**Kick-off: six-axis heavy-payload robot arm**

A group of car-body and appliance plants needs a floor-standing robot arm for spot welding, part handling and palletising. It buys under framework contracts and charges for line stoppages, so a failed motor must be changed with the arm still on its floor plate. We plan 300 arms a year. This is a middle-priced product: cost matters, but not ahead of uptime.

What it must do:
- Carry 120 kg at a reach of 3,053 mm, from the turning axis of the base to the wrist centre. The load's centre of mass lies up to 200 mm ahead of the tool flange and 150 mm off its axis.
- Serve stations all round: the first axis turns 180° each way.
- Reach 105, 90, 90, 170, 165 and 260°/s on axes one to six.
- Repeat a position within ±0.1 mm.

What it must fit:
- Existing tools: eight M10 threads on a 170 mm circle, in pairs 20° either side of each quarter, and opposite dowel holes of 10 H7 and 8 H7 midway between the threads of two pairs.
- A steel floor plate 1,200 mm square, with M20 bolts. Nothing fixed to the base may overhang it.
- Plant forklifts with tines of 120 x 50 mm, set anywhere from 300 to 1,000 mm between centres. The arm may weigh 1,500 kg at most.

The wrist must be IP65, because spatter, dust and wash-down reach it. Following ISO 10218-1, every axis holds when power fails, and the three main axes have mechanical end stops. The control cabinet, with six servo drives, is a separate project; its cables arrive at the rear of the base.

We machine, weld, form sheet, paint and assemble in house. Foundries, forges, moulders, spring makers, gear cutters, platers and heat treaters are within reach, as are the usual drive and bearing suppliers.

The designer's answer:

**What the load asks**

120 kg weighs 1,177 N. Its centre of mass lies up to √(420² + 150²) = 446 mm from J5, since the flange stands 220 mm ahead of that axis. That is 525 N m, and the wrist's own weight adds about 36. J4 and J5 must therefore each hold about 560 N m, and J6 1,177 × 0.15 = 177 N m. J2 and J3 set the size of everything else.

**Decisions**

1. **Reach from three lengths.** The shoulder stands 312 mm out, the lower arm is 1,075 mm, and the wrist centre lies 1,682 mm along the forearm and 250 mm above the elbow axis. With J2 at its forward limit of 76°, reach is 312 + 1,075 × sin 76° + √(1,682² + 250²) = 3,056 mm. A parallelogram arm would keep the elbow motor low, but its links would obstruct an elbow that folds from -78° to +165°.

2. **One lower arm, hung on the side of the turret.** A fork round the turret would need a second shoulder bearing. The J2 reducer's own main bearings are to carry the arm; the elbow brings the forearm back over the middle plane. The joint face is only 135 mm from that plane, so a payload on the forearm's axis tilts it with 160 N m. Starting J1 at its peak puts most of 7,840 N m on the same bearings, and the reducer's permitted moment has yet to be checked against that.

3. **A spring balancer behind the shoulder.** At full reach, arm and load ask J2 for about 9,000 N m (estimated); the motor gives 28.6 × 192.75 × 0.88 = 4,850. A counterweight 0.8 m behind J2 that returned 4,900 N m would weigh 620 kg and take the arm past 1,500 kg. Three nested coil springs pull 9.5 kN with the arm upright. At 76° they are 194 mm shorter and, at 72 N/mm, pull 23.5 kN on a lever of 209 mm: 4,900 N m. The can swings on two trunnions so that it always points at its rod's pin.

4. **J1's motor off the axis.** A motor on the axis would force the cables outside, where a full turn drags them round the base. A spur stage and a hollow reducer leave a 116 mm bore for trunks of 27 and 22 mm. About 1.1 m of cable lies free under the base and takes the twist.

5. **A J1 stop that swings.** A fixed post 30 mm wide would meet the turret's 32 mm dog about 6° short of 180°. A lever that the dog pushes 37° aside lets J1 pass 180° by just under 1° either way.

6. **Wrist motors inside the forearm.** Motors behind the elbow would need long nested shafts through J4. Here two motors lie across the forearm's wide end and drive J5 and J6 by toothed belts. They cost J3 2 × 6 kg × 9.81 × 1.34 m = 158 N m, but leave J4's 45 mm bore to two cables.

7. **Aluminium forearm, iron elsewhere.** J3 has no torque to spare, and the same forearm in iron would weigh 2.6 times as much. With 8 mm walls, A356 sees about 14 MPa from the payload, held still, at the 142 mm high waist; fatigue at the corners of the motor windows is still to be worked out. Base, turret, lower arm, elbow and wrist body are ductile iron, which is stiff and holds the reducer seats and threads.

8. **Locks for service.** With the lower arm upright, a 25 mm pin through lugs on arm and turret holds J2 while its motor is out. A second pair of holes locks J3. All six motors come out from outside; J5's and J6's lie under screwed covers, and each plug is reached through a window under the opposite cover.

9. **Lifting.** Four brackets have windows of 140 x 80 mm, 844 mm apart across the base, which take the tines.

**Axis by axis**

Gearing is at 88% efficiency, but 75% at J4 and 86% at J6; the lower of motor and reducer counts.

| Axis | Needs | Has, rated | Motor at full speed |
|---|---|---|---|
| J1 | acceleration only | 3,136 N m, 7,840 peak | 2,380 of 3,000 rpm |
| J2 | 4,770 N m at the worst angle (estimate) | 4,850 | 2,890 of 3,000 |
| J3 | 3,990 N m | 3,724, 9,310 peak | 2,775 of 3,000 |
| J4 | 560 N m | 588 | 3,470 of 5,000 |
| J5 | 560 N m | 600 | 3,040 of 5,000 |
| J6 | 177 N m | 390 | 3,070 of 5,000 |

J3's need is 1,177 × 2.15 = 2,530 N m of payload plus about 1,460 of links. J1 turns some 2,700 kg m² at full reach, so its peak torque reaches 105°/s in about 0.6 s. J4's reducer has roller main bearings good for a tilting moment of 4,400 N m; forearm and load ask about 2,870 at rest, to which the loads of starts and stops must be added.

**Making 300 a year**

- Links, balancer can and belt covers: sand castings. Cores give hollow links with walls of 7 to 19 mm, and this volume doesn't repay die-casting tools. Related seats are machined in one set-up where the tools can reach.
- Pins, bushes, sleeves, spring seats, pulleys and flange: turned, then drilled or milled where needed.
- Pinions and the J4 centre gear: hobbed and case-hardened.
- Stop bridge and dog of J1, rod eye and clamps: milled from blocks.
- Brackets: plasma-cut plate, welded. Connector box, hub and motor plates, and cable guide: laser-cut, and bent where needed. The box's corners are then welded shut.
- Bought: six servo motors with brakes and absolute encoders, six cycloidal reducers, bearings, seals, belts, mitre gears, buffers, connectors and junction boxes. The springs are coiled to our sizes.

**Cables**

The harness rises through J1 to a junction box on the turret, loops at the shoulder, runs inside the lower arm, and loops again at the elbow. Two 11 mm cables pass J4 through a split sealing insert and twist freely along the forearm.

**Assembly**

1. Set the base on an open stand; fit brackets, J1 stop and J1 reducer.
2. Lower the turret, screw it on from below, and fit the J1 motor.
3. Fit the J2 reducer, lower arm and J2 motor.
4. Close the balancer in a press. Push its rod out with an M16 jack screw, fit the pins, then replace the screw with a breather.
5. Build the elbow with its two drives and bolt it on.
6. Build the wrist into the forearm, then fit motors, belts and covers. Eight M12 screws hold the forearm to its root ring.
7. Pull in the harness, grease, and set each axis's reference angle with its pin, or J6's with a two-pin gauge.

**Check against the brief**

- Reach: met, 3,056 mm against 3,053.
- Payload: missed in continuous rating at J3. A load at the brief's full offsets, held straight out from the elbow, asks 7% more than the reducer's rated torque. It is far below peak, so it costs life, not strength. With the load's centre at the flange, J3 needs an estimated 3,720 N m, right at its rating. J3 must take J2's reducer, good for 4,850 N m with the same motor. It is 30 mm wider and 13 kg heavier, so both castings at the elbow change and J2's balancer must be worked out anew. J2 has less than 2% in hand at the full offsets, on an estimate, and the 13 kg take all of it: 13 × 9.81 × 0.62 = 79 N m at J2's worst angle, about 35°. The new balancer must win that back, and J2 is to be tested. J4 and J5 have only 5% and 7% in hand, on an estimated wrist weight and, at J4, an assumed efficiency. Both are to be measured; below 72%, J4 needs a larger motor.
- J1 travel: met, 180° each way, with just under 1° to spare before the stop.
- Speeds: within every motor's top speed, but to be tested under full load. Lifting at 90°/s in their worst poses, J2 would need 4,770 × 1.57 / 0.88 = 8.5 kW and J3 3,990 × 1.57 / 0.88 = 7.1 kW, each from a motor rated 4.5 kW at 1,500 rpm. At 2,890 rpm that is 28 and 24 N m, against a peak of 71.6, and even a lift through the whole travel lasts under 3 s. Whether the motors still give this so near their top speed must be checked on their torque curves; if not, both axes need larger motors and drives, and J3's would load J2 further.
- Repeatability: to be tested.
- Tool pattern: met, eight M10 threads 20° either side of each quarter, and reamed 10 and 8 mm holes midway in two opposite pairs, all on 170 mm.
- Floor plate: met, 1,024 mm across the brackets and about 880 mm front to back, on 1,200. That includes the rear sockets for the cabinet's cables. Eight M20 bolts hold the feet.
- Forklift and mass: met, 1,300 kg of the 1,500 allowed. Balance on the tines with the arm folded is to be tested.
- Wrist IP65: to be tested. On J6's side of the fork only the support bearing's own seals face the jets; if they leak, a shaft seal must go in front. The connector box on the base holds 400 V terminals and wash-down can reach it. Its corners are therefore welded shut, and its floor and lid are bedded in silicone sealant, which is renewed whenever the lid comes off. The hatch over the cells has a gasket of soft sponge, since solid rubber would bow it between its two screws. The box is to be hosed in the same test.
- Motor change in place: to be tested. The motors come out from outside, but a hoist must first bring a dead J2 or J3 to the pose where it can be pinned, and the tool must be propped.
- Holding without power: brakes on all six motors; to be tested. Their torque isn't specified yet: J2's must exceed 4,770 / 192.75 = 25 N m, and J3's 3,990 / 185 = 22.
- End stops: missed. J1 to J3 have them, but not for full speed. J1 alone can carry ½ × 2,700 × 1.83² = 4.5 kJ. The buffers are sized for an arm that creeps or rests on them, and are renewed after a crash. All three axes need stops that halt the loaded arm from full speed, J1's absorbing 4.5 kJ plus the drive's push; their stroke has to be worked out and tested, and may cost travel, but not J1's 180° or J2's reach.
- Cost: not costed.

Other trade-offs: the controller must bar J2 beyond 50° back together with J3 past +155°, where the cable guide would reach the balancer. Tilting J5 also turns J6, which the controller cancels. The forearm's 8 mm wall may hide shrinkage, so the first castings are X-rayed.

**An overloaded elbow and soft stops**

The model that follows still has J3's small reducer with the elbow castings and J2 balancer to suit it, and stops for a creeping arm. Both hold up its release, and so do the motors of J2 and J3 until their torque at full speed is shown.

design.py (build123d, millimetres) builds the pieces and their assembly, and ends with product, the parts list, where each made piece names the folder of its shop programs. Its other words: bodies: what moves as one, the first standing still; joins: how the copies of a body hold; joints: a tree, each at 0 in the pose drawn; loops: pins that close a linkage; couples: gears, screws, belts and cables; springs: their two ends; cables: drawn only; order: each copy with the way it comes from, and how far; show: about six seconds of the product at work; stands: false if it is held, hung or bolted down; mounted: what a wall, door or bench holds; yearly: how many are made in a year; spec: the ratings, loads, sizes and flows of such a product; drives: what moves each axis; tools: tool points with their payload; unit: two parts of one bought reducer or screw; tolerances: datums, sizes and fits that matter, by piece. Part 1 of 5:

FILE: design.py
"""Six-axis floor robot, 120 kg at 3053 mm."""
import functools
import math
from bisect import bisect
from collections import namedtuple
from itertools import accumulate

from build123d import *


SHOULDER_X, SHOULDER_Z = 312, 635
ARM_LENGTH, ELBOW_OFFSET, FOREARM_LENGTH, FLANGE_X = 1075, 250, 1682, 220
LEAN, RISE = 25, 19.5
J2_FORWARD, J2_BACK, J3_DOWN, J3_UP = 76, 60, 78, 165
OVERRUN, J3_DOWN_OVERRUN = 2, 1  # degrees from the end of a range to its buffer

# ---- Fits, and ISO metric threads with ISO 4762 heads
PLAY, TIGHT, SNUG, LEAD_IN = 0.04, 0.04, 0.01, 0.5  # on the diameter of a pilot, a press fit and a small bearing's seat; chamfer of seats and shaft ends
FLOAT, SLIDING = 0.2, 0.02  # on the diameter of a pilot that must find its own centre, and of the seat of a bearing's standing ring
DOWELS = {8: 20, 10: 24, 12: 40, 16: 40}  # ISO 2338, diameter: length; half of each is pressed into the piece that is fitted first
DIAMOND_HEAD = (0.1, 0.2, 0.7)  # of a pin that only clocks: play on the diameter; width of its two lands, and across its relief, as shares of the diameter
ZERO_PIN = 6  # holes for the pin that sets an axis to zero
MARK = (16, 24, 12)  # the lugs that carry them: length, width, height
PITCH = {3: 0.5, 4: 0.7, 5: 0.8, 6: 1, 8: 1.25, 10: 1.5, 12: 1.75, 16: 2, 20: 2.5, 24: 3}
TAP_DRILL = {3: 2.5, 4: 3.3, 5: 4.2, 6: 5, 8: 6.8, 10: 8.5, 12: 10.2, 16: 14, 24: 21}
CLEAR = {3: 3.4, 4: 4.5, 5: 5.5, 6: 6.6, 8: 9, 10: 11, 12: 13.5, 16: 17.5, 20: 22}
HEAD = {3: 5.5, 4: 7, 5: 8.5, 6: 10, 8: 13, 10: 16, 12: 18, 16: 24}
HEX_KEY = {3: 2.5, 4: 3, 5: 4, 6: 5, 8: 6, 10: 8, 12: 10, 16: 14}
COUNTERBORE = {5: 10, 6: 11, 8: 15, 10: 18, 12: 20, 16: 26}
SUNK_HEAD = 2.24  # ISO 10642, in diameters
Key = namedtuple("Key", "shaft width height proud")  # DIN 6885
KEY_35, KEY_20, KEY_19 = Key(35, 10, 8, 3), Key(20, 6, 6, 2.5), Key(19, 6, 6, 2.5)
KEY_ROOM = 0.3

# ---- Servo motors: flange face at z = 0, shaft toward +z, sockets toward +x. Shafts, pilots and rotors are those of the standard 180 and 100 frames
Motor = namedtuple("Motor", "square corner flange pcd screw pilot pilot_high key shaft body cap length rotor")
BIG_MOTOR = Motor(176, 232, 20, 200, 12, 114.3, 4, KEY_35, 45, 225, 110, 268, 100)
SMALL_MOTOR = Motor(100, 132, 10, 115, 8, 95, 3, KEY_19, 36, 155, 64, 185, 46)
POWER_SOCKET, ENCODER_SOCKET = (135, 0, -185), (84, 0, -247)  # the big motor's plugs
HYBRID_SOCKET = (42, -22, -170)  # the small motor's angled plug, which faces -y

# ---- Cycloidal reducers: the case's mounting face at z = 0, output toward +z
Reducer = namedtuple("Reducer", "d flange pcd screw count pilot back nose carrier out out_pcd out_screw out_angles ratio dowel")  # dowel: its diameter and angle
THREE_BY_SIX = [g + k for g in (30, 150, 270) for k in (-37.5, -22.5, -7.5, 7.5, 22.5, 37.5)]
THREE_BY_THREE = [g + k for g in (30, 150, 270) for k in (-20, 0, 20)]
SIX = [30, 90, 150, 210, 270, 330]
J1_REDUCER = Reducer(440, 38, 410, 16, 16, 380, 30, 67, 350, 75, 326, 12, THREE_BY_SIX, 35.61, (12, 210))
J2_REDUCER = Reducer(325, 30, 305, 12, 24, 284, 33, 64, 250, 80, 204, 12, THREE_BY_SIX, 192.75, (12, 90))
J3_REDUCER = Reducer(295, 30, 274, 10, 24, 252, 33, 62, 220, 80, 180, 12, THREE_BY_SIX, 185, (12, 90))
# J4 carries the whole forearm, so it has roller main bearings, good for a tilting moment of 4400 N m. Held level, forearm and 120 kg ask 2600, or 2930 with the load 500 mm from J5.
J4_REDUCER = Reducer(220, 71, 203, 8, 16, 186, 15, 71, 168, 81, 144, 10, list(range(0, 360, 30)), 55, (8, 15))
J4_INPUT, J4_GEAR_SCREWS, J4_FACE_O_RING = (80, 62), (4, 8), 100  # its hollow input shaft: outside, bore; size and count of the screws in its end; the seal on its output face
J5_REDUCER = Reducer(184, 14, 172, 6, 16, 160, 46, 14, 132, 58, 104, 10, SIX, 81, (8, 0))
J6_REDUCER = Reducer(164, 12, 152, 6, 16, 138, 28, 18, 126, 36, 108, 8, THREE_BY_THREE, 41, (8, 90))
MOTOR_TO_CASE, MOTOR_WALL = 105, 30  # J2 and J3: motor flange to the case's mounting face, and the wall that carries the motor
CARRIER_SEAT, SPIGOT = 8, 6  # depth of the pilots at the carriers
INPUT_GEAR_D, INPUT_GEAR_END = 30, 72
O_RING_CORD, O_RING_GROOVE, O_RING_LAND, MOTOR_O_RING = 3, (2.3, 4), 8, 125  # groove: depth, width
O_RING_LEAD, O_RING_STRETCH = (1.2, 30), 1.015  # the lead-in of a bore that takes one: width, angle

# ---- Spur stages of J1 and J4: the centre gear's teeth start by gear above the reducer's output face at J1, and behind its mounting face at J4; each pinion runs in a support bearing beside its teeth
Stage = namedtuple("Stage", "module pinion wheel face gear room room_deep support sleeve sleeve_bore")
J1_STAGE = Stage(2.5, 27, 106, 25, 10, 290, 39, (55, 80, 13), 130, 116)
J4_STAGE = Stage(2, 31, 69, 20, 34, 152, 58, (40, 68, 15), 55, 45)
CENTRE_BEARING, CENTRE_TUBE, SLEEVE_O_RING = (150, 190, 20), 35, 134  # at J1
LOBE = 4  # the cored way of a pinion is so much wider than its bearing
BACKLASH = 0.15
J1_CENTRES, J4_CENTRES = (s.module * (s.pinion + s.wheel) / 2 for s in (J1_STAGE, J4_STAGE))
SLEEVE_FLANGE, SLEEVE_RIM = 6, 36
SLEEVE_SEAL, CABLE_PLUG, WRIST_CABLE = (55, 72, 8), (20, 8, 49), 11  # at J4; the plug's length, its two holes' distance from the axis, and its free diameter

# The castings have no small blends where ribs, bosses and walls meet
# Their walls, hollows and seats, and the threads in them, are sized for the units inside

# ---- Base
BASE_TOP, BASE_DRUM, BASE_WALL = 205, 460, 16
SIDE_BLOCK, FRONT_BLOCK, REAR_BLOCK = (165, 298, 162), (345, 130, 148), (420, 150, 188)  # x, y, height
FRONT_STEP = (285, 120, 183)
FOOT_X, FOOT_Y, FOOT_HIGH, SKIRT_Z = (175, 335), (120, 405), 25, 4  # the skirt stays clear of the floor
FLOOR_PIN = (198, 325, 16)  # two opposite feet take a locating pin: x, y, diameter
FLOOR_BOLTS = [(198, 372), (308, 178)]  # M20, in each foot
TUNNEL = (200, 110, 105)  # cable way to the connector box: width, height, centre
BRACKET_X, BRACKET_PLATE = 265, 25.4
BRACKET_FOOT = (72, 228, 480)  # width, from y, to y
BRACKET_SCREWS = [(x, y) for x in (-25, 25) for y in (262, 380)]
BRACKET_OUTLINE = [(228, 0), (512, 0), (512, 131), (446, 199), (406, 199), (228, 50)]
BRACKET_WINDOW, BRACKET_EYES = (422, 61, 140, 80), [(426, 149, 56), (294, 51, 50)]
BOX_SHEET, BOX_DEPTH, BOX_HALF, BOX_Z = 2.28, 90, 168, (20, 195)
BOX_MID = sum(BOX_Z) / 2
BOX_SCREWS = [(y, z) for y in (-126, 126) for z in (-55, 55)]
LID_FLANGE, LID_SCREW_BACK, LID_SCREW_Z = 62, 45, (-52, 8)
HATCH, HATCH_WINDOW, HATCH_SCREWS, HATCH_GASKET = (72, 124), (58, 96), 110, (2, 1.25)  # over the cells; thickness of its sponge gasket, free and squeezed
CLINCH = {4: (5.4, 7.9), 5: (6.4, 8.7)}  # self-clinching nuts: shank, body
TRUNKS, GLAND = (27, 22), (40, 1.5, 46)  # the power and the signal cable; their glands' thread, pitch and hexagon
EARTH_Y = 126
SOCKET_Y, SOCKET_BODY, SOCKET_HOLES = 45, (36, 112), (32, 130)  # Han 24 B bulkhead housings
BOARD_SIZE, BOARD_Y, BOARD_HOLES, STANDOFF, STANDOFF_SHANK = (90, 56), 125, (80, 46), 10, 4.2
CELL_HOLDERS, HOLDER_HOLES, HOLDER_HOLE_D = [(-25, 16.5), (-25, -3)], [(2.75, 6), (49.23, -6)], 2.64  # Keystone 2460, for AA cells
BOARD_SOCKET = (10, -22)  # JST XH, for the encoders
STOP_PIVOT_X, STOP_PIN_D = -385, 20
STOP_BRIDGE, STOP_GAP = (-418, -345, 100, 48), 34  # x from, x to, half width, height; the height of its gap
BRIDGE_SCREWS, BRIDGE_DOWEL = [(-18, 62), (16, 88)], (-14, 86)  # on each side, from the pivot
STOP_LEVER, STOP_LEVER_Z, STOP_SWING, STOP_BUFFER_AT = (110, 30, 44), 213, 37, 42
DOG_X, DOG_HALF, DOG_PLATE = (232, 297, 332), (53, 16), (32, 72)
# The dowels of dog and bridge shear at about 200 kN on the nose; the J1 drive pushes there with 24 kN at its peak.
DOG_SCREWS, DOG_DOWELS = [(x, s * y) for x, y in ((245, 38), (276, 14)) for s in (-1, 1)], [(270, -40), (270, 40)]
# Polyurethane buffers on a steel back: length, width, height. An arm that rests on one with its full load presses it with 10 to 13 MPa.
# The controller brakes before them; after a crash at full speed, buffers and stop pieces are renewed.
J1_BUFFER, J2_BUFFER, J3_BUFFER, BUFFER_BACK = (44, 26, 26), (72, 44, 26), (68, 26, 30), 6

# ---- Turret
TURRET_Z = BASE_TOP + J1_REDUCER.out
DISC_D, DISC_TOP, DRUM_D, CORE_D = 590, 296, 512, 372
DECK_Z = (333, 352)
DECK_OUTLINE = [(-254, -392), (404, -392), (418, 104), (120, 226), (-254, 30)]
DECK_RIBS = (200, 225, 250, 275, 300, 325, 350)
DECK_PADS, DECK_PAD, DECK_PAD_Z, DECK_PAD_Y, DECK_PAD_PITCH = (-181, 202), (92, 42), 355, -400, 50
TRUNNION_X, BALANCER_Y = -312, -150
CHEEK_R, CHEEK_GAP, CHEEK_FACE = 73, 180, 222  # the last two from the balancer's middle
CHEEK_RIM, CHEEK_RIM_HIGH, CHEEK_WEB = 18, 13, 20
FAR_PANEL = [(-279, 537), (-201, 385), (109, 385), (109, 668), (-207, 668)]
CABLE_WINDOW = (-75, 100, 356, 500)
WALL_Y, WALL_R, WALL_BACK_X, WALL_TOE_X, WALL_SKIN = (-55, 97), 200, 109, 394, 19
J2_MOTOR_Y, J2_RECESS_D = WALL_Y[0] + MOTOR_TO_CASE, 360
WALL_RIBS = [(210, 182), (342, 130)]  # x, toe y
TURRET_LUG, TURRET_LUG_Y = [(440, 550), (425, 412), (505, 452)], (-54, -10)  # its nose is a face square to the forward buffer
LOCK_HOLE_D, J2_LOCK = 25, (171, -167)  # from J2; with the arm upright a pin through both lugs locks it, and sets its zero
J1_MOTOR_Z, PEDESTAL_D, CENTRE_BOSS = 460, 122, (226, 356)
CLAMP_HOLES = [(-200, -300), (0, -330), (200, -300), (380, -200)]  # deck drains
DISC_HOLES = (60, 90, 120, 150)  # M10, for a dog that limits J1
SPLITTER_1, PLUG_SOCKET = (150, 130, 38), (2, 8)  # a socket is so much wider than its cable, and so long
J1_ZERO, CASE_ACCESS, J1_FILL_ANGLE = (280, 75), (32, 135), 135  # radius and angle of the zero pin; diameter and angle of the way to the reducer's case screws

# ---- Lower arm: origin on J2, z along the arm
HUB_R = (200, 161)
ARM_FRONT = [(208, 150), (211, 320), (205, 570), (186, 850)]
ARM_BACK = [(-88, 885), (-58, 720), (-50, 560), (-60, 400), (-90, 255)]
ARM_OUTER_Y, ARM_PARTING_Y, ARM_BEVEL, ARM_WALL = -280, -185, 38, 13
ARM_INNER_Y, ARM_INNER_SLOPE, ARM_INNER_BEVEL = 22, 6.3, 14  # the inner face at J2, its slant and its edge
ARM_RELIEF = [(260, 198), (630, 154), (920, 150)]  # z, and the x at which the front edge's bevel leaves the inner face: room for the forearm's root while J3's buffer gives
ARM_LAND_Y = -10  # a flat land on the inner face, on which the arm lies to be machined
ARM_NOSE_Z, ARM_NOSE_SLOPE = 235, 9.5  # the outer face falls away toward the shoulder
HUB_INNER_Y, RECESS_FLOOR_Y, RECESS_R = (-60, -126), (-176, -226), (150, 120)
RECESS_LOBES = [(66, 192, 72), (42, 892, 50)]  # x, z, radius
ARM_PADS, ARM_PAD, ARM_PAD_PITCH = [(61, 322), (49, 797)], (184, 44, 3), 30
CRANK, CLEVIS_D, CLEVIS_Y, CLEVIS_GAP, PIN_BORE_LONG = 210, 146, (-245, -76), 48, 144
CLEVIS_BOSS = (56, 4)  # the gap is cut between two bosses in the cored slot: diameter, height
CLEVIS_FLARE = (40, 10)  # so far under the pin, and at this angle, the slot's floor falls away: room for the eye's neck while J2's buffer gives
ARM_LUG, ARM_LUG_Y = (*J2_LOCK, 28), (-126, -101)
J3_LOCK, LIFT_LUG_R, LIFT_LUG_Y = (191, 34), 36, (-163, -135)  # radius and angle from J3; a pin through it into the elbow's boss sets J3 to 20 degrees under square
NOTCH_Z, NOTCH_X = (200, 285), (118, -20)  # roofs of the front and back stop notches, and where they start
ARM_BUFFER_Y, FRONT_BUFFER_X, BACK_BUFFER_Z = -35, 166, 247
HUB_PLATE, HUB_CAP, PLATE_EYE = 3.04, (54, 8, 12), (46, 80, 22)  # cap: diameter, height, thread
CAP_BOSS = (30, 29)  # it shuts the elbow cap's thread off from the J3 grease room: diameter, height from the recess's floor
GREASE_R, GREASE_ANGLES, PLUG_SUNK = 60, (65, 245), 4
CLAMP_PLACES, CLAMP, CLAMP_SCREWS = [(66, -215, 212, 30), (42, -258, 936, 0)], (92, 40, 32), 74  # x, y, z, tilt
NECK_NOTCH, NECK_NOTCH_Y = [(230, -250), (60, -222), (-170, -282)], -95  # room for the elbow's neck, from J3
ARM_HOLLOW_Z, ARM_WINDOW_Z, HUB_GROOVE = (105, 155, 985), (222, 876), (276, -140)  # the groove's floor is nearly as thick as the disc that is fed through it
CONDUIT, ARM_TRUNK = (56, 44, 125), 26  # outside, bore, length; the cable in it

# ---- Balancer: origin on the trunnions, x toward the rod's pin
CAN_D, CAN_BORE, CAN_X, CAN_HEAD_X, CAN_CORNER_D, CAN_FLOOR_X = 280, 252, (-215, 320), 245, 330, 298
CAN_BOSS_D, CAN_BOSS_Y = 104, 178
PIN_D, PIN_SEAT_D, PIN_HEAD = 40, 50, (92, 8)
PIN_BEARING = (40, 68, 38)  # SL04 5008 PP: sealed, takes thrust both ways, and is greased through either ring
PIN_LOCK = (10.2, 10)  # each pin's lock screw reaches into a hole in it: diameter, depth
NIPPLE, JACK = 8, 16  # threads of the grease nipples, and of the jack screw that holds the rod out while the pins are fitted or drawn
END_PLATE, END_BOSS, END_PCD = 10, (190, 12), 266
# Together the springs give 72 N/mm: 9.5 kN with the arm upright and 23 kN at full lean. That leaves the J2 drive 4500 N m at the worst, or 4830 with the load 500 mm from J5.
SPRINGS = [(239, 22.225, 7, 604), (175, 17.462, 10, 574), (123, 12.7, 13.5, 530)]  # outside, wire, active coils, free length; their ends are ground
SEAT_D, SEAT_STEP, FRONT_SEAT, PISTON = 244, 6, 12, 20
ROD_D, ROD_THREAD, PISTON_TO_PIN = 38, 24, 584
ROD_NUT, ROD_NUT_THREAD = (36, 24), 38  # ISO 7042: across flats, height; the rod's thread, which stands two pitches past the nut's locking end
ROD_FLATS, ROD_TIP, EYE_PIN = (32, 12, 40), (19, 12), (5, 36)  # across, from, to; the plain tip in the eye; the spring pin through both, and its depth in the neck
WIPER, GREASE_POCKET = (38, 46, 5), (42, 10)  # in the mouth of the bush
BUSH_D, BUSH_LONG, BUSH_FLANGE, BUSH_FITS = 50, 60, (66, 5), (0.09, 0.18)  # fits: interference, and play on the rod before pressing
EYE_D, EYE_NECK = 96, (50, 84)

# ---- Elbow: origin on J3, x along the forearm
ELBOW_HUB_D, ELBOW_Y, CUP_D, ELBOW_WALL = 330, (-122, 40), 304, 12
J3_CASE_Y = -115
J3_MOTOR_Y = J3_CASE_Y + MOTOR_TO_CASE
BARREL_D, BARREL_X, BARREL_BORE = 276, (345, 423), 256
ELBOW_ROWS = [(-120, -84, 26, -40, 100, 3), (-68, -90, 32, -80, 200, 3.2), (6, -91, 34, -100, 258, 3.2), (76, -91, 35, -95, 297, 3.2), (146, -91, 39, -40, 330, 3),
              (198, -93, 62, 38, 353, 2.7), (248, -108, 100, 88, 372, 2.35), (300, -129, 129, 108, 384, 2.1), (352, -137, 137, 113, 387, 2)]  # x, y from and to, z from and to, fullness
ELBOW_WINDOW, WINDOW_Y = [(-70, 172), (20, 194), (110, 226), (160, 228), (230, 244), (230, 420), (-70, 420)], -36  # the J4 motor lies in it
STOP_BOSS_DEEP = 56
J4_FLANGE_X, J4_MOTOR_X, J4_MOTOR_ANGLE, J4_PAD, J4_CASE_X = 451, 230, 30, 104, 350
BULKHEAD_X, NECK_END_X, SLEEVE_SEAT_X = 262, 314, 280  # the back of the J4 gear housing, the end of the hollow round it, and the seat of the sleeve's flange
STOP_FACES, STOP_BOSS_R = (31, 77), (162, 240)  # the angles at which the two buffers' faces lie
ELBOW_LEDGE = (250, 335, -108, 338, 10)  # ahead of the guide's pad: x from and to, y of its edge, z of its top, thickness
SQUARE_PAD, SQUARE_PAD_HOLES = (372, 62, 150), 46  # x, size, y
GUIDE_PAD, GUIDE_HOLES = (238, 281, 66, 74, -138), (48, 54)
GUIDE_SHEET, GUIDE_SLOPE, GUIDE_BEND, GUIDE_SHELF = 4.76, 22, (204, 336), (122, 40)
LOOP_SHEET, LOOP, LOOP_AT = 3.04, (48, 52, 28), 48
SPLITTER_2, SPLITTER_2_AT = (110, 50, 45), (80, -8, 190)

# ---- Forearm: origin on J4 above J3
ROOT_X, ROOT_NECK_D, ROOT_SEAT_X, SCALLOP_D = (J4_FLANGE_X, 474, 504), 198, 476, 28
ROOT_RING, ROOT_RECESS, ROOT_SPIGOT = 26, 6, (200, 5)  # the ring between reducer and forearm: thickness; the depth of its seat on the reducer, and its spigot
ROOT_SCREW, ROOT_PCD, ROOT_SCREWS, ROOT_DOWEL_ANGLES = 12, 230, 8, (0, 180)  # the spigot leads the forearm on, a dowel places it, and a diamond pin clocks it
FOREARM_ROWS = [(495, 98, 98, 98, 2), (600, 86, 86, 86, 2), (720, 78, 77, 77, 2.1), (860, 75, 72, 71, 2.3), (1000, 86, 77, 70, 2.8), (1120, 106, 92, 70, 3.6),
                (1230, 118, 102, 71, 5), (1340, 119, 103, 76, 6), (1495, 119, 103, 88, 6)]  # x, width toward -y and +y, half height, fullness
FOREARM_WALL, CROTCH_X, FORK_HUB_Y = 8, 1486, 76
J5, J6 = -1, 1  # the sides of the fork: the large tine drives J5, the small one J6
Tine = namedtuple("Tine", "inner outer r tail hub seat flange pcd pilot screws")
FORK = {J5: Tine(108, 122, 116, 66, 206, 96, J5_REDUCER.d, J5_REDUCER.pcd, J5_REDUCER.pilot, J5_REDUCER.count), J6: Tine(92, 106, 98, 62, 180, 92, 160, 146, 134, 8)}
COVER_LONG = 427  # between the centres of its two ends
COVER_HIGH, COVER_EDGE, COVER_BEVEL, COVER_WALL, COVER_LAND = 28, 6, 24, 4.5, 17
GASKET, GASKET_FITTED = 1.5, 1.25
COVER_SCREW_IN, COVER_SCREW_PITCH, COVER_SCREW_SEAT = 8, 77, 8
TOP_PAD = (1352, 64, 70, 88)
PLUG_WINDOWS, PLUG_WINDOW = {J5: (1275, 26), J6: (1397, -28)}, (70, 48)  # under each cover, facing the plug of the other side's motor
J5_ZERO_R = 126
MOTOR_PLATE, PLATE_BAR, PLATE_EARS, PLATE_SLOT, PLATE_EYE_D = 9.53, (146, 52), (63, 18), 4, 60
WRIST_MOTOR_Y, PULLEY_Y = ({s: tine.outer - sunk for s, tine in FORK.items()} for sunk in (14, 1))
BED_WALL = 10  # under each motor plate
BELT_PITCH, BELT_WIDE, BELT_BACK, PITCH_LINE = 8, 20, 2.4, 0.69  # HTD 8M
MOTOR_TEETH, J5_TEETH, J6_TEETH, J5_BELT, J6_BELT = 22, 30, 38, 776, 1040
PULLEY_WIDE, PULLEY_FLANGE, GROOVE_D, GROOVE_DEEP = 23.5, 1.5, 5.2, 3.5

# ---- Wrist: origin on J5
WRIST_D, WRIST_Y, WRIST_NOSE_D, WRIST_FLATS, WRIST_X = 188, 71, 214, 180, (45, 150)
WRIST_SEAT_Y, WRIST_WEB, WRIST_WALL, WRIST_FRONT, WRIST_EYE = FORK[J5].seat - J5_REDUCER.out, 12, 7, 17, 80
WRIST_FEED = 36  # width of the pad that joins each web to the top of the wall, and feeds it as it freezes
SUPPORT_BEARING, SUPPORT_Y = (65, 100, 18), 79  # 6013
SHAFT_BEARING, SHAFT_BEARING_Y, SHAFT_SEAL = (20, 42, 12), (46, 78), (25, 42, 7)  # 6004
TRUNNION_FLANGE, TRUNNION_END = 14, 103
MITRE_MODULE, MITRE_TEETH, MITRE_FACE, MITRE_BACK, MITRE_HUB = 2.5, 20, 11, 46, 38
FLANGE_D, FLANGE_HIGH, FLANGE_PCD, FLANGE_RECESS = 196, 42, 170, (63, 10)
FLANGE_THREADS, FLANGE_DOWELS = [a + k for a in (0, 90, 180, 270) for k in (-20, 20)], {90: 10, 270: 8}
KIDNEY_WIDE, KIDNEY_DEEP, KIDNEY_SPAN = 26, 20, 40
FLANGE_GROOVE = (146, 188, 18)  # in its back, to save weight
RING_HIGH, RING_BORE, RING_PCD, FLANGE_SEAL = 27, 165, 180, (126, 150, 8)  # the seal and the screws under the flange

X, Y, Z = Vector(1, 0, 0), Vector(0, 1, 0), Vector(0, 0, 1)


# ======== Helpers
def polar(r, angle):
    return r * math.cos(math.radians(angle)), r * math.sin(math.radians(angle))


def spaced(count, start=0):
    return [start + k * 360 / count for k in range(count)]


def ring(centre, axis, pcd, angles):
    """Points on a pitch circle. Angles run from x to y, from x to z, or from y to z."""
    u, v = (Y, Z) if axis.X else (X, Z) if axis.Y else (X, Y)
    return [Vector(centre) + u * a + v * b for a, b in (polar(pcd / 2, angle) for angle in angles)]


def drum(at, axis, d, long, d_end=None):
    plane = Plane(at, z_dir=axis * math.copysign(1, long))
    return Solid.make_cylinder(d / 2, abs(long), plane) if d_end in (None, d) else Solid.make_cone(d / 2, d_end / 2, abs(long), plane)


def on_x(y, z, d, x0, x1, d_end=None):
    return drum((x0, y, z), X, d, x1 - x0, d_end)


def on_y(x, z, d, y0, y1, d_end=None):
    return drum((x, y0, z), Y, d, y1 - y0, d_end)


def on_z(x, y, d, z0, z1, d_end=None):
    return drum((x, y, z0), Z, d, z1 - z0, d_end)


def block(x0, x1, y0, y1, z0, z1):
    return Solid.make_box(abs(x1 - x0), abs(y1 - y0), abs(z1 - z0), Plane((min(x0, x1), min(y0, y1), min(z0, z1))))


def side(y):
    """The sketch plane at y, with x and z as its axes; it extrudes toward -y."""
    return Plane.XZ.offset(-y)


def cut(*solids):
    add(list(solids), mode=Mode.SUBTRACT)


def touch(point, centre, r, hand):
    """Where a line from the point touches the circle."""
    dx, dy = point[0] - centre[0], point[1] - centre[1]
    u, v = polar(r, math.degrees(math.atan2(dy, dx) + hand * math.acos(r / math.hypot(dx, dy))))
    return centre[0] + u, centre[1] + v


def pear(a, ra, b, rb):
    """The face within two circles and their common tangents."""
    heading = math.degrees(math.atan2(b[1] - a[1], b[0] - a[0]))
    spread = math.degrees(math.acos((ra - rb) / math.dist(a, b)))
    on = lambda c, r, angle: Vector(*c) + Vector(*polar(r, heading + angle))
    return Face(Wire([Edge.make_three_point_arc(on(a, ra, spread), on(a, ra, 180), on(a, ra, -spread)), Edge.make_line(on(a, ra, -spread), on(b, rb, -spread)),
                      Edge.make_three_point_arc(on(b, rb, -spread), on(b, rb, 0), on(b, rb, spread)), Edge.make_line(on(b, rb, spread), on(a, ra, spread))]))


def through(*faces):
    """A ruled loft."""
    return Solid.make_loft([f.outer_wire() for f in faces], ruled=True)


def stepped(outside, inside=(), edge=LEAD_IN):
    """The (diameter, z) outline of a turned piece. Steps are (diameter, z from, z to), in rising z; outer corners are chamfered."""
    points = [(d, z) for d, *zs in outside for z in zs] + ([(d, z) for d, *zs in inside for z in zs][::-1] or [(0, outside[-1][2]), (0, outside[0][1])])
    points = [p for p, q in zip(points, points[1:] + points[:1]) if p != q]
    out = []
    for a, p, b in zip(points[-1:] + points, points, points[1:] + points[:1]):
        u, v = Vector((p[0] - a[0]) / 2, p[1] - a[1]), Vector((b[0] - p[0]) / 2, b[1] - p[1])
        drilled = p[0] <= 18 and p[0] in (step[0] for step in inside)
        if p[0] and not drilled and u.cross(v).Z > 0 and min(u.length, v.length) > 2 * edge > 0:
            u, v = u.normalized() * edge, v.normalized() * edge
            out += [(p[0] - 2 * u.X, p[1] - u.Y), (p[0] + 2 * v.X, p[1] + v.Y)]
        else:
            out.append(p)
    return out


def turn(outline, mode=Mode.ADD):
    """Revolves a (diameter, z) outline about z."""
    revolve(Face(Wire.make_polygon([(d / 2, 0, z) for d, z in outline])), Axis.Z, mode=mode)


def turned(outline):
    with BuildPart() as piece:
        turn(outline)
    return piece.part


# A row of like holes: d is the thread's size if tapped; bore is a counterbore's (diameter, depth); above is the metal that stands over its mouth.
Holes = namedtuple("Holes", "points along d deep tapped blind reamed bore above", defaults=(False, False, False, None, 0))
# A machined round seat: at is the middle of its floor, wall the height of its side (0 for a plain face), inner the opening in its floor; sealed if an O-ring is pushed into it.
Seat = namedtuple("Seat", "name at out d wall inner sealed", defaults=(0, 0, False))


def tapped(points, along, size, deep, blind=True, above=0):
    return Holes(points, along, size, deep, True, blind, above=above)


def dowel_holes(points, along, d):
    return Holes(points, along, d, DOWELS[d] / 2 + 2, blind=True, reamed=True)


def carrier_dowel(r, centre, axis, along):
    """The hole for the dowel that clocks a piece on a reducer's output, on its screw circle."""
    return dowel_holes(ring(centre, axis, r.out_pcd, [r.dowel[1]]), along, r.dowel[0])


def drill_depth(holes):
    return holes.deep + 3 * PITCH[holes.d] * (holes.tapped and holes.blind) if holes.tapped else holes.deep


def drill(*rows):
    tools = []
    for row in rows:
        core, deep = TAP_DRILL[row.d] if row.tapped else row.d, drill_depth(row)
        outline = [(0, -row.above), *([(row.bore[0], -row.above), row.bore, (row.d, row.bore[1])] if row.bore else [(row.d, -row.above)]), (row.d, row.deep)]
        outline += [(core, row.deep), (core, deep)] if deep > row.deep else []
        outline.append((0, deep + 0.3 * core * row.blind))
        tool = Solid.revolve(Face(Wire.make_polygon([(d / 2, 0, z) for d, z in outline])), 360, Axis.Z)
        tools += [tool.moved(Plane(p, z_dir=row.along).location) for p in row.points]
    cut(*tools)


def lead_in(seat):
    """Its width and depth."""
    return (O_RING_LEAD[0], O_RING_LEAD[0] / math.tan(math.radians(O_RING_LEAD[1]))) if seat.sealed else (LEAD_IN, LEAD_IN)


def bore(*seats):
    for seat in seats:
        if seat.wall:
            mouth, (wide, deep) = Vector(seat.at) + seat.out * seat.wall, lead_in(seat)
            cut(drum(seat.at, seat.out, seat.d, seat.wall))
            if seat.wall > 4:
                cut(drum(mouth, -seat.out, seat.d + 2 * wide, deep, seat.d))


def o_ring_groove(at, out, bore_d=MOTOR_O_RING):
    """In a flat face."""
    deep, wide = O_RING_GROOVE
    cut(drum(at, -out, bore_d + 2 * wide, deep) - drum(at, -out, bore_d, deep))


def buffer_spots(size):
    """Where a buffer's screws stand along it."""
    return [14 - size[0] / 2, size[0] / 2 - 14] if size[0] > 50 else [0]


def buffer_holes(seat, size):
    return tapped([(seat * Pos(x, 0, 0)).position for x in buffer_spots(size)], -Plane(seat).z_dir, 6, 13)


def threads_of(*rows):
    return [{"male": False, "d": r.d, "pitch": PITCH[r.d], "from": list(Vector(p)), "to": list(Vector(p) + r.along * r.deep)} for r in rows if r.tapped for p in r.points]


def keyway(key, z0, z1):
    return block(0, key.shaft / 2 + key.proud + KEY_ROOM, -key.width / 2, key.width / 2, z0, z1)


def key_on(key, z0, z1):
    """A key as it stands in its shaft, toward +x."""
    return block(key.shaft / 2 + key.proud - key.height, key.shaft / 2 + key.proud, -(key.width - PLAY) / 2, (key.width - PLAY) / 2, z0, z1)


def flank(module, teeth, backlash, steps=5):
    """(radius, half angle of the tooth) from root to tip of a 20 degree involute."""
    pitch, pressure = module * teeth / 2, math.radians(20)
    base, root, involute = pitch * math.cos(pressure), pitch - 1.25 * module, lambda a: math.tan(a) - a
    half = lambda r: math.degrees((math.pi * module - 2 * backlash) / (4 * pitch) + involute(pressure) - involute(math.acos(min(base / r, 1))))
    start = max(base, root)
    return [(r, half(r)) for r in [root] * (base > root) + [start + (pitch + module - start) * k / (steps - 1) for k in range(steps)]]


def gear_face(module, teeth):
    """A spur gear with a tooth on +x."""
    side_of, edges = flank(module, teeth, BACKLASH), []
    for angle in spaced(teeth):
        up, down = [polar(r, angle - h) for r, h in side_of], [polar(r, angle + h) for r, h in side_of[::-1]]
        edges += [Edge.make_line(*up[:2]), Edge.make_line(*down[-2:])] if len(up) > 5 else []
        edges += [Edge.make_spline([Vector(p) for p in up[-5:]]), Edge.make_line(up[-1], down[0]), Edge.make_spline([Vector(p) for p in down[:5]]),
                  Edge.make_line(down[-1], polar(side_of[0][0], angle + 360 / teeth - side_of[0][1]))]
    return Face(Wire(edges))


def section(x, y0, y1, z0, z1, n, slope):
    """A full, rounded outline across x; n = 2 is an ellipse. Both sides lean in from y's middle by slope, the draft."""
    y, z, half, edges = (y0 + y1) / 2, (z0 + z1) / 2, (z1 - z0) / 2, []
    for wide in (y1 - y, y0 - y):
        lean, turns = slope * abs(wide), [k * math.pi / 400 for k in range(401)]
        out = [abs(math.sin(t)) ** (2 / n) if 0 < k < 400 else 0 for k, t in enumerate(turns)]
        fine = [Vector(x, y + wide * r, z + (half - lean * r) * math.copysign(abs(math.cos(t)) ** (2 / n), math.cos(t))) for t, r in zip(turns, out)]
        run = [0, *accumulate((b - a).length for a, b in zip(fine, fine[1:]))]
        spots = [(bisect(run, s := run[-1] * k / 12) - 1, s) for k in range(1, 12)]
        points = [fine[0], *(fine[i] + (fine[i + 1] - fine[i]) * ((s - run[i]) / (run[i + 1] - run[i])) for i, s in spots), fine[-1]]
        ways = [Vector(0, way * wide, -lean).normalized() * (run[-1] / 12) for way in (1, -1)]
        edges.append(Edge.make_spline(points, ways, parameters=list(range(13)), scale=False))
    return Wire(edges)


def flowing(rows, wall=0, draft=0, count=16):
    """A smooth solid along x through rows (x, y0, y1, z0, z1, n), or the room within its wall."""
    rates = [[(v - u) / (b[0] - a[0]) for u, v in zip(a, b)] for a, b in zip(rows, rows[1:])]
    slopes = [rates[0], *([2 * p * q / (p + q) if p * q > 0 else 0 for p, q in zip(a, b)] for a, b in zip(rates, rates[1:])), rates[-1]]
    wires = []
    for i in range(count):
        x = rows[0][0] + (rows[-1][0] - rows[0][0]) * i / (count - 1)
        k = min(bisect([r[0] for r in rows], x), len(rows) - 1) - 1
        h = rows[k + 1][0] - rows[k][0]
        t = (x - rows[k][0]) / h
        row = [(1 + 2 * t) * (1 - t) ** 2 * a + t * (1 - t) ** 2 * h * p + t * t * (3 - 2 * t) * b + t * t * (t - 1) * h * q for a, b, p, q in zip(rows[k], rows[k + 1], slopes[k], slopes[k + 1])]
        for j in range(1, 5):
            row[j] += wall * math.hypot(1, slopes[k][j] * (1 - t) + slopes[k + 1][j] * t) * (1 if j % 2 else -1)
        wires.append(section(*row, math.tan(math.radians(draft))))
    return Solid.make_loft(wires)


def aim(at, z_dir, x_dir=None):
    return Plane(at, x_dir=x_dir, z_dir=z_dir).location


def screwed(frame, holes, lift=0):
    """Places for the screws of a row of holes, their heads lift above the mouths."""
    return [frame * aim(Vector(p) - holes.along * lift, -holes.along) for p in holes.points]


# ======== Where the links stand
GROUND = Location()
ARM = Pos(SHOULDER_X, 0, SHOULDER_Z) * Rot(0, -LEAN, 0)
ELBOW = Pos((ARM * Pos(0, 0, ARM_LENGTH)).position) * Rot(0, -RISE, 0)
FOREARM = ELBOW * Pos(0, 0, ELBOW_OFFSET)
WRIST = FOREARM * Pos(FOREARM_LENGTH, 0, 0)


def balancer_at(lean):
    """The length from trunnions to pin, and the can's dip."""
    dx, dz = polar(CRANK, lean)
    return math.hypot(SHOULDER_X - TRUNNION_X - dx, dz), math.degrees(math.atan2(dz, SHOULDER_X - TRUNNION_X - dx))


def on_shoulder(lean, x, z):
    """A point of the lower arm, in the turret's x and z."""
    p = (Pos(SHOULDER_X, 0, SHOULDER_Z) * Rot(0, -lean, 0) * Pos(x, 0, z)).position
    return p.X, p.Z


PIN_X, CAN_DIP = balancer_at(LEAN)
CAN = Pos(TRUNNION_X, BALANCER_Y, SHOULDER_Z) * Rot(0, CAN_DIP, 0)
ROD = CAN * Pos(PIN_X, 0, 0)


# ======== The pinions of J1 and J4, from the motor's flange at z = 0
Pinion = namedtuple("Pinion", "stage motor hub end screw screw_seat")
J1_PINION = Pinion(J1_STAGE, BIG_MOTOR, 50, J1_MOTOR_Z - TURRET_Z - J1_STAGE.gear + 2, 10, 132)
J4_PINION = Pinion(J4_STAGE, SMALL_MOTOR, 36, J4_CASE_X - J4_MOTOR_X - J4_STAGE.gear + 2, 6, 57)
SHAFT_SHOULDER = 13  # both motors' shafts step down here


def pinion_teeth(p):
    return p.end - p.stage.face - 4, p.end


def pinion_journal(p):
    """Where the support bearing lies: 3 mm from the teeth."""
    return pinion_teeth(p)[0] - 3 - p.stage.support[2], pinion_teeth(p)[0] - 3


def pinion_way(p):
    """The cored way, with a land for the bearing and a funnel that leads onto it."""
    (z0, z1), d = pinion_journal(p), p.stage.support[1]
    return turned([(0, 0), (d + LOBE, 0), (d + LOBE, z0 - 4), (d - 6, z0 + 1), (d - 6, z1 + 1), (d + LOBE, z1 + 1), (d + LOBE, p.end + 2), (0, p.end + 2)])


def pinion_seat(p, flange, out):
    z0, z1 = pinion_journal(p)
    return Seat("Seat of the pinion's bearing", Vector(flange) - out * (z1 + 1), out, p.stage.support[1] + SLIDING, z1 - z0 + 5, p.stage.support[1] + SLIDING)


# ======== Base
QUARTERS = [(sx, sy) for sx in (1, -1) for sy in (1, -1)]
J1_CASE_HOLES = tapped(ring((0, 0, BASE_TOP), Z, J1_REDUCER.pcd, spaced(J1_REDUCER.count, 11.25)), -Z, J1_REDUCER.screw, 34)
FLOOR_HOLES = Holes([(sx * x, sy * y, FOOT_HIGH) for sx, sy in QUARTERS for x, y in FLOOR_BOLTS], -Z, CLEAR[20], FOOT_HIGH)
BRACKET_HOLES = tapped([(sx * BRACKET_X + x, sy * y, FOOT_HIGH) for sx, sy in QUARTERS for x, y in BRACKET_SCREWS], -Z, 12, FOOT_HIGH, blind=False)
BOX_HOLES = tapped([(-REAR_BLOCK[0], y, BOX_MID + z) for y, z in BOX_SCREWS], X, 6, 14)
EARTH_HOLE = tapped([(-REAR_BLOCK[0], EARTH_Y, BOX_MID)], X, 6, 14)
BRIDGE_HOLES = tapped([(STOP_PIVOT_X + x, s * y, BASE_TOP) for x, y in BRIDGE_SCREWS for s in (-1, 1)], -Z, 10, 20)
BRIDGE_DOWELS = dowel_holes([(STOP_PIVOT_X + BRIDGE_DOWEL[0], s * BRIDGE_DOWEL[1], BASE_TOP) for s in (-1, 1)], -Z, 16)
STOP_PIN_HOLE = Holes([(STOP_PIVOT_X, 0, BASE_TOP)], -Z, STOP_PIN_D, 24, blind=True, reamed=True)
BASE_HOLES = [J1_CASE_HOLES, FLOOR_HOLES, BRACKET_HOLES, BOX_HOLES, EARTH_HOLE, BRIDGE_HOLES, BRIDGE_DOWELS, STOP_PIN_HOLE,
              Holes([(s * FLOOR_PIN[0], s * FLOOR_PIN[1], FOOT_HIGH) for s in (-1, 1)], -Z, FLOOR_PIN[2], FOOT_HIGH, reamed=True),
              Holes([(*polar(*J1_ZERO), SIDE_BLOCK[2])], -Z, ZERO_PIN, 10, blind=True, reamed=True)]
BASE_SEATS = [Seat("J1 reducer pilot", (0, 0, BASE_TOP - 42), Z, J1_REDUCER.pilot + FLOAT, 42, J1_REDUCER.pilot + FLOAT, True)]


def base_body():
    with BuildPart() as base:
        for (x0, x1), y, high in (((-SIDE_BLOCK[0], SIDE_BLOCK[0]), *SIDE_BLOCK[1:]), ((0, FRONT_BLOCK[0]), *FRONT_BLOCK[1:]),
                                  ((0, FRONT_STEP[0]), *FRONT_STEP[1:]), ((-REAR_BLOCK[0], 0), *REAR_BLOCK[1:])):
            with BuildSketch():
                with Locations(((x0 + x1) / 2, 0)):
                    RectangleRounded(x1 - x0, 2 * y, 8)
            extrude(amount=high, taper=1)
        add(on_z(0, 0, BASE_DRUM + 8, 0, BASE_TOP, BASE_DRUM))
        add(block(-REAR_BLOCK[0], 20 - REAR_BLOCK[0], 10 - REAR_BLOCK[1], REAR_BLOCK[1] - 10, 0, REAR_BLOCK[2] - 4))  # face for the connector box
        with BuildSketch(Plane.XY.offset(REAR_BLOCK[2] - 4)):
            with Locations((sum(STOP_BRIDGE[:2]) / 2 + 2, 0)):
                RectangleRounded(STOP_BRIDGE[1] - STOP_BRIDGE[0], 2 * STOP_BRIDGE[2] + 8, 6)
        extrude(amount=BASE_TOP - REAR_BLOCK[2] + 4, taper=1)
        with BuildSketch():
            with Locations([(sx * sum(FOOT_X) / 2, sy * sum(FOOT_Y) / 2) for sx, sy in QUARTERS]):
                RectangleRounded(FOOT_X[1] - FOOT_X[0], FOOT_Y[1] - FOOT_Y[0], 12)
            RectangleRounded(2 * FOOT_X[0] + 30, 2 * SIDE_BLOCK[1] - 20, 12)
        extrude(amount=FOOT_HIGH, taper=1)
        with BuildSketch():
            Rectangle(2 * FOOT_X[0] - 2, 2 * FOOT_Y[1])
            Rectangle(2 * REAR_BLOCK[0] + 20, 2 * FOOT_Y[0] - 2)
            with Locations((-REAR_BLOCK[0], 0)):
                Rectangle(2 * (REAR_BLOCK[0] - FOOT_X[1]) - 2, 2 * FOOT_Y[1])
        extrude(amount=SKIRT_Z, mode=Mode.SUBTRACT)
        add(base_room(), mode=Mode.SUBTRACT)
    return base.part


def base_room():
    """The hollow under the base, and the cable way."""
    with BuildPart() as room:
        turn([(0, 0), (BASE_DRUM - 2 * BASE_WALL, 0), (BASE_DRUM - 2 * BASE_WALL, BASE_TOP - 66), (J1_REDUCER.pilot, BASE_TOP - 42), (0, BASE_TOP - 42)])
        for x0, x1, y, high in ((BASE_WALL - SIDE_BLOCK[0], SIDE_BLOCK[0] - BASE_WALL, SIDE_BLOCK[1], SIDE_BLOCK[2]), (0, FRONT_BLOCK[0] - BASE_WALL, *FRONT_BLOCK[1:]),
                                (BASE_WALL + 8 - REAR_BLOCK[0], 0, REAR_BLOCK[1], TUNNEL[2] + TUNNEL[1] / 2 + BASE_WALL + 2)):
            with BuildPart():
                with BuildSketch():
                    with Locations(((x0 + x1) / 2, 0)):
                        RectangleRounded(x1 - x0, 2 * (y - BASE_WALL), 14)
                pocket = extrude(amount=high - BASE_WALL, taper=1)
                fillet(pocket.edges().group_by(Axis.Z)[-1], 8)
        with BuildSketch(Plane.YZ.offset(-REAR_BLOCK[0])):
            with Locations((0, TUNNEL[2])):
                RectangleRounded(TUNNEL[0] - 30, TUNNEL[1], 20)
        extrude(amount=40)
    return room.part


def make_base():
    with BuildPart() as base:
        add(base_body())
        bore(*BASE_SEATS)
        drill(*BASE_HOLES)
    return base.part


def bracket_upright_face():
    with BuildSketch() as face:
        Polygon(*BRACKET_OUTLINE, align=None)
        fillet(face.vertices().filter_by(lambda v: v.Y > 1), 6)
        with Locations(BRACKET_WINDOW[:2]):
            RectangleRounded(*BRACKET_WINDOW[2:], 5, mode=Mode.SUBTRACT)
        for y, z, d in BRACKET_EYES:
            with Locations((y, z)):
                Circle(d / 2, mode=Mode.SUBTRACT)
    return face.sketch.face()

def bracket_foot_face():
    with BuildSketch() as face:
        with Locations((0, sum(BRACKET_FOOT[1:]) / 2)):
            RectangleRounded(BRACKET_FOOT[0], BRACKET_FOOT[2] - BRACKET_FOOT[1], 5)
    return face.sketch.face()


def plate(face, thick, *holes):
    with BuildPart() as piece:
        extrude(face, thick, dir=Z)
        if holes:
            drill(*holes)
    return piece.part


BRACKET_FOOT_HOLES = Holes([(x, y, BRACKET_PLATE) for x, y in BRACKET_SCREWS], -Z, CLEAR[12], BRACKET_PLATE)


def make_bracket_upright():
    return plate(bracket_upright_face(), BRACKET_PLATE)


def make_bracket_foot():
    return plate(bracket_foot_face(), BRACKET_PLATE, BRACKET_FOOT_HOLES)


def bent_flange(plane, wide, leg, thick, radius):
    """A flange folded up by 90 degrees: the plane's origin is the middle of the bend's start on the underside, its x points outward."""
    with BuildPart() as flange:
        with BuildSketch(Plane(plane.origin, x_dir=plane.x_dir, z_dir=-plane.y_dir)):
            with Locations((0, radius + thick)):
                Circle(radius + thick)
                Circle(radius, mode=Mode.SUBTRACT)
                Rectangle(radius + thick, radius + thick, align=(Align.MIN, Align.MAX), mode=Mode.INTERSECT)
            with Locations((radius, radius + thick)):
                Rectangle(thick, leg - radius - thick, align=Align.MIN)
        extrude(amount=wide / 2, both=True)
    return flange.part


# The connector box and its lid lie with x across the robot and y upright.
BOX_BEND = 2.5
BOX_FLAT = (BOX_HALF - BOX_BEND - BOX_SHEET, (BOX_Z[1] - BOX_Z[0]) / 2 - BOX_BEND - BOX_SHEET)
BOX_WALL = BOX_DEPTH - BOX_BEND
BOX_FLANGES = [*((way, *BOX_FLAT, BOX_WALL, BOX_BEND - 0.2) for way in (0, 180)),
               *((way, *BOX_FLAT[::-1], BOX_DEPTH, BOX_BEND + BOX_SHEET) for way in (90, 270))]  # way, reach, half width, leg, and the wings that close the corners
LID_FLAT = (BOX_HALF + 0.2 - BOX_BEND, (BOX_Z[1] - BOX_Z[0]) / 2)
BOARD_POSTS = Holes([(BOARD_Y + u * BOARD_HOLES[1] / 2, v * BOARD_HOLES[0] / 2, BOX_SHEET) for u, v in QUARTERS], -Z, STANDOFF_SHANK, BOX_SHEET)
BOX_SIDE_HOLES = [Holes([(s * BOX_HALF, z, BOX_DEPTH - LID_SCREW_BACK) for z in LID_SCREW_Z], -s * X, CLINCH[5][0], BOX_SHEET) for s in (1, -1)]
LID_SIDE_HOLES = [Holes([(s * (BOX_HALF + 0.2 + BOX_SHEET), z, BOX_SHEET + LID_SCREW_BACK) for z in LID_SCREW_Z], -s * X, CLEAR[5], BOX_SHEET) for s in (1, -1)]
SOCKET_SCREWS = Holes([(s * SOCKET_Y + u * SOCKET_HOLES[0] / 2, v * SOCKET_HOLES[1] / 2, 0) for s in (1, -1) for u, v in QUARTERS], Z, CLINCH[4][0], BOX_SHEET)
HATCH_HOLES = Holes([(-BOARD_Y, s * HATCH_SCREWS / 2, 0) for s in (1, -1)], Z, CLINCH[4][0], BOX_SHEET)


def box_floor_face():
    with BuildSketch() as face:
        Rectangle(2 * BOX_FLAT[0], 2 * BOX_FLAT[1])
        with Locations((SOCKET_Y, 0), (-SOCKET_Y, 0)):
            Circle(GLAND[0] / 2 + 0.25, mode=Mode.SUBTRACT)
        with Locations(*BOX_SCREWS, (-EARTH_Y, 0)):
            Circle(CLEAR[6] / 2, mode=Mode.SUBTRACT)
    return face.sketch.face()


def lid_face():
    with BuildSketch() as face:
        Rectangle(2 * LID_FLAT[0], 2 * LID_FLAT[1])
        with Locations((SOCKET_Y, 0), (-SOCKET_Y, 0)):
            RectangleRounded(SOCKET_BODY[0] + 1, SOCKET_BODY[1] + 1, 2, mode=Mode.SUBTRACT)
        with Locations((-BOARD_Y, 0)):
            RectangleRounded(*HATCH_WINDOW, 6, mode=Mode.SUBTRACT)
    return face.sketch.face()


def hatch_face():
    with BuildSketch() as face:
        RectangleRounded(*HATCH, 6)
        with GridLocations(0, HATCH_SCREWS, 1, 2):
            Circle(CLEAR[4] / 2, mode=Mode.SUBTRACT)
    return face.sketch.face()


def make_battery_hatch():
    return plate(hatch_face(), BOX_SHEET)


def make_connector_box():
    with BuildPart() as box:
        extrude(box_floor_face(), BOX_SHEET, dir=Z)
        for way, reach, half, leg, wing in BOX_FLANGES:
            edge = Plane(polar(reach, way), x_dir=polar(1, way), z_dir=Z)
            add([bent_flange(edge, 2 * half, leg, BOX_SHEET, BOX_BEND), edge * block(BOX_BEND, BOX_BEND + BOX_SHEET, -half - wing, half + wing, BOX_BEND + BOX_SHEET, BOX_WALL)])
        drill(BOARD_POSTS, *BOX_SIDE_HOLES)
    return box.part


def make_connector_lid():
    with BuildPart() as lid:
        extrude(lid_face(), BOX_SHEET, dir=Z)
        for way in (0, 180):
            add(bent_flange(Plane(polar(LID_FLAT[0], way), x_dir=polar(1, way), z_dir=Z), 2 * LID_FLAT[1], LID_FLANGE, BOX_SHEET, BOX_BEND))
        drill(SOCKET_SCREWS, HATCH_HOLES, *LID_SIDE_HOLES)
    return lid.part


def make_battery_board():
    with BuildPart() as board:
        with BuildSketch():
            Rectangle(*BOARD_SIZE)
            with GridLocations(*BOARD_HOLES, 2, 2):
                Circle(1.6, mode=Mode.SUBTRACT)
            with Locations(CELL_HOLDERS), Locations(HOLDER_HOLES):
                Circle(HOLDER_HOLE_D / 2, mode=Mode.SUBTRACT)
        extrude(amount=1.6)
    return board.part


STOP_BUFFERS = [Rot(0, 0, s * STOP_SWING) * aim((STOP_BUFFER_AT, s * (STOP_LEVER[1] / 2 + J1_BUFFER[2]), STOP_GAP - 1 - J1_BUFFER[1] / 2), -s * Y, X) for s in (-1, 1)]
BRIDGE_OWN_HOLES = [Holes([(p[0] - STOP_PIVOT_X, p[1], 0) for p in BRIDGE_HOLES.points], Z, CLEAR[10], STOP_BRIDGE[3]),
                    Holes([(0, 0, STOP_GAP)], Z, STOP_PIN_D, STOP_BRIDGE[3] - STOP_GAP, reamed=True),
                    Holes([(p[0] - STOP_PIVOT_X, p[1], 0) for p in BRIDGE_DOWELS.points], Z, BRIDGE_DOWELS.d, STOP_BRIDGE[3], reamed=True)]
STOP_BUFFER_HOLES = [buffer_holes(seat, J1_BUFFER) for seat in STOP_BUFFERS]
STOP_LEVER_HOLE = Holes([(0, 0, BRACKET_PLATE)], -Z, STOP_PIN_D + 0.5, BRACKET_PLATE)
STOP_WASHER = stepped([(40, 0, STOP_LEVER_Z - BASE_TOP)], [(STOP_PIN_D + 0.5, 0, STOP_LEVER_Z - BASE_TOP)])


def stop_gap_face():
    """Its cheeks lie parallel to the lever at the ends of its swing."""
    swing, ends = math.radians(STOP_SWING), (STOP_BRIDGE[0] - STOP_PIVOT_X - 10, STOP_BRIDGE[1] - STOP_PIVOT_X + 16)
    cheek = [(x, (STOP_LEVER[1] / 2 + J1_BUFFER[2]) / math.cos(swing) + x * math.tan(swing)) for x in ends]
    return Face(Wire.make_polygon([*((x, -y) for x, y in cheek), *cheek[::-1]]))


def make_stop_bridge():
    x0, x1, half, high = STOP_BRIDGE
    with BuildPart() as bridge:
        add(block(x0 - STOP_PIVOT_X, x1 - STOP_PIVOT_X, -half, half, 0, high))
        extrude(stop_gap_face(), STOP_GAP, dir=Z, mode=Mode.SUBTRACT)
        drill(*BRIDGE_OWN_HOLES, *STOP_BUFFER_HOLES)
    return bridge.part


def stop_lever_face():
    with BuildSketch() as face:
        with Locations((STOP_LEVER[0] / 2, 0)):
            RectangleRounded(STOP_LEVER[0], STOP_LEVER[1], 6)
        Circle(STOP_LEVER[2] / 2)
    return face.sketch.face()


def make_stop_lever():
    return plate(stop_lever_face(), BRACKET_PLATE, STOP_LEVER_HOLE)


def make_stop_washer():
    return turned(STOP_WASHER)


DOG_OWN_HOLES = Holes([(x, y, -DOG_PLATE[0]) for x, y in DOG_SCREWS], Z, CLEAR[12], DOG_PLATE[0], bore=(COUNTERBORE[12], 13))
DOG_OWN_DOWELS = Holes([(x, y, -DOG_PLATE[0]) for x, y in DOG_DOWELS], Z, 16, DOG_PLATE[0], reamed=True)


def make_stop_dog():
    with BuildPart() as dog:
        add(block(DOG_X[0], DOG_X[2], -DOG_HALF[0], DOG_HALF[0], -DOG_PLATE[0], 0))
        add(block(DOG_X[1], DOG_X[2], -DOG_HALF[1], DOG_HALF[1], -DOG_PLATE[1], 0))
        drill(DOG_OWN_HOLES, DOG_OWN_DOWELS)
    return dog.part


# ======== Turret
TRUNNION = (TRUNNION_X, SHOULDER_Z)
SHOULDER = (SHOULDER_X, SHOULDER_Z)
DIAGONALS = spaced(4, 45)
J1_CARRIER_HOLES = tapped(ring((0, 0, TURRET_Z), Z, J1_REDUCER.out_pcd, J1_REDUCER.out_angles), Z, J1_REDUCER.out_screw, 26)
J1_MOTOR_HOLES = tapped(ring((0, J1_CENTRES, J1_MOTOR_Z), Z, BIG_MOTOR.pcd, DIAGONALS), -Z, BIG_MOTOR.screw, 22, blind=False)
J2_CASE_HOLES = tapped(ring((SHOULDER_X, WALL_Y[0], SHOULDER_Z), Y, J2_REDUCER.pcd, spaced(J2_REDUCER.count, 7.5)), Y, J2_REDUCER.screw, 23)
J2_MOTOR_HOLES = tapped(ring((SHOULDER_X, J2_MOTOR_Y, SHOULDER_Z), Y, BIG_MOTOR.pcd, DIAGONALS), -Y, BIG_MOTOR.screw, 18)
DOG_HOLES = tapped([(x, y, TURRET_Z) for x, y in DOG_SCREWS], Z, 12, 24)
DOG_DOWEL_HOLES = dowel_holes([(x, y, TURRET_Z) for x, y in DOG_DOWELS], Z, DOG_OWN_DOWELS.d)
J1_DOWEL = carrier_dowel(J1_REDUCER, (0, 0, TURRET_Z), Z, Z)
SPLITTER_1_HOLES = tapped([(u * (SPLITTER_1[0] / 2 - 8), v * (SPLITTER_1[1] / 2 - 8), CENTRE_BOSS[1]) for u, v in QUARTERS if v < 0], -Z, 6, 10)
PIN_LOCKS = tapped([(TRUNNION_X - CHEEK_R, BALANCER_Y + s * (CHEEK_GAP + 22), SHOULDER_Z) for s in (-1, 1)], X, 10, CHEEK_R - PIN_SEAT_D / 2 + 1, blind=False)
J1_GREASE = tapped([(-118, -40, DECK_Z[1])], -Z, 10, DECK_Z[1] - TURRET_Z - J1_STAGE.room_deep, blind=False)
J2_GREASE = tapped(ring((SHOULDER_X, J2_MOTOR_Y, SHOULDER_Z), Y, 264, (90, 290)), -Y, 10, MOTOR_WALL, blind=False)
TURRET_CLAMP_HOLES = [Holes([(x, y, DECK_Z[1]) for x, y in CLAMP_HOLES], -Z, 9, DECK_Z[1] - DECK_Z[0]),
                      tapped(ring((0, 0, DISC_TOP), Z, DISC_D - 38, DISC_HOLES), -Z, 10, DISC_TOP - TURRET_Z, blind=False)]
TURRET_HOLES = [J1_CARRIER_HOLES, J1_MOTOR_HOLES, J2_CASE_HOLES, J2_MOTOR_HOLES, DOG_HOLES, DOG_DOWEL_HOLES, J1_DOWEL, SPLITTER_1_HOLES, PIN_LOCKS, J1_GREASE, J2_GREASE, *TURRET_CLAMP_HOLES,
                tapped([(x + s * DECK_PAD_PITCH / 2, DECK_PAD_Y, DECK_PAD_Z) for x in DECK_PADS for s in (-1, 1)], Y, 8, 14),
                Holes([(SHOULDER_X + J2_LOCK[0], TURRET_LUG_Y[0], SHOULDER_Z + J2_LOCK[1])], Y, LOCK_HOLE_D, TURRET_LUG_Y[1] - TURRET_LUG_Y[0], reamed=True),
                Holes([(*polar(*J1_ZERO), DISC_TOP)], -Z, ZERO_PIN, DISC_TOP - TURRET_Z, reamed=True)]
J1_BEARING_Z = TURRET_Z + J1_STAGE.room_deep
J1_PINION_SEAT = pinion_seat(J1_PINION, (0, J1_CENTRES, J1_MOTOR_Z), Z)
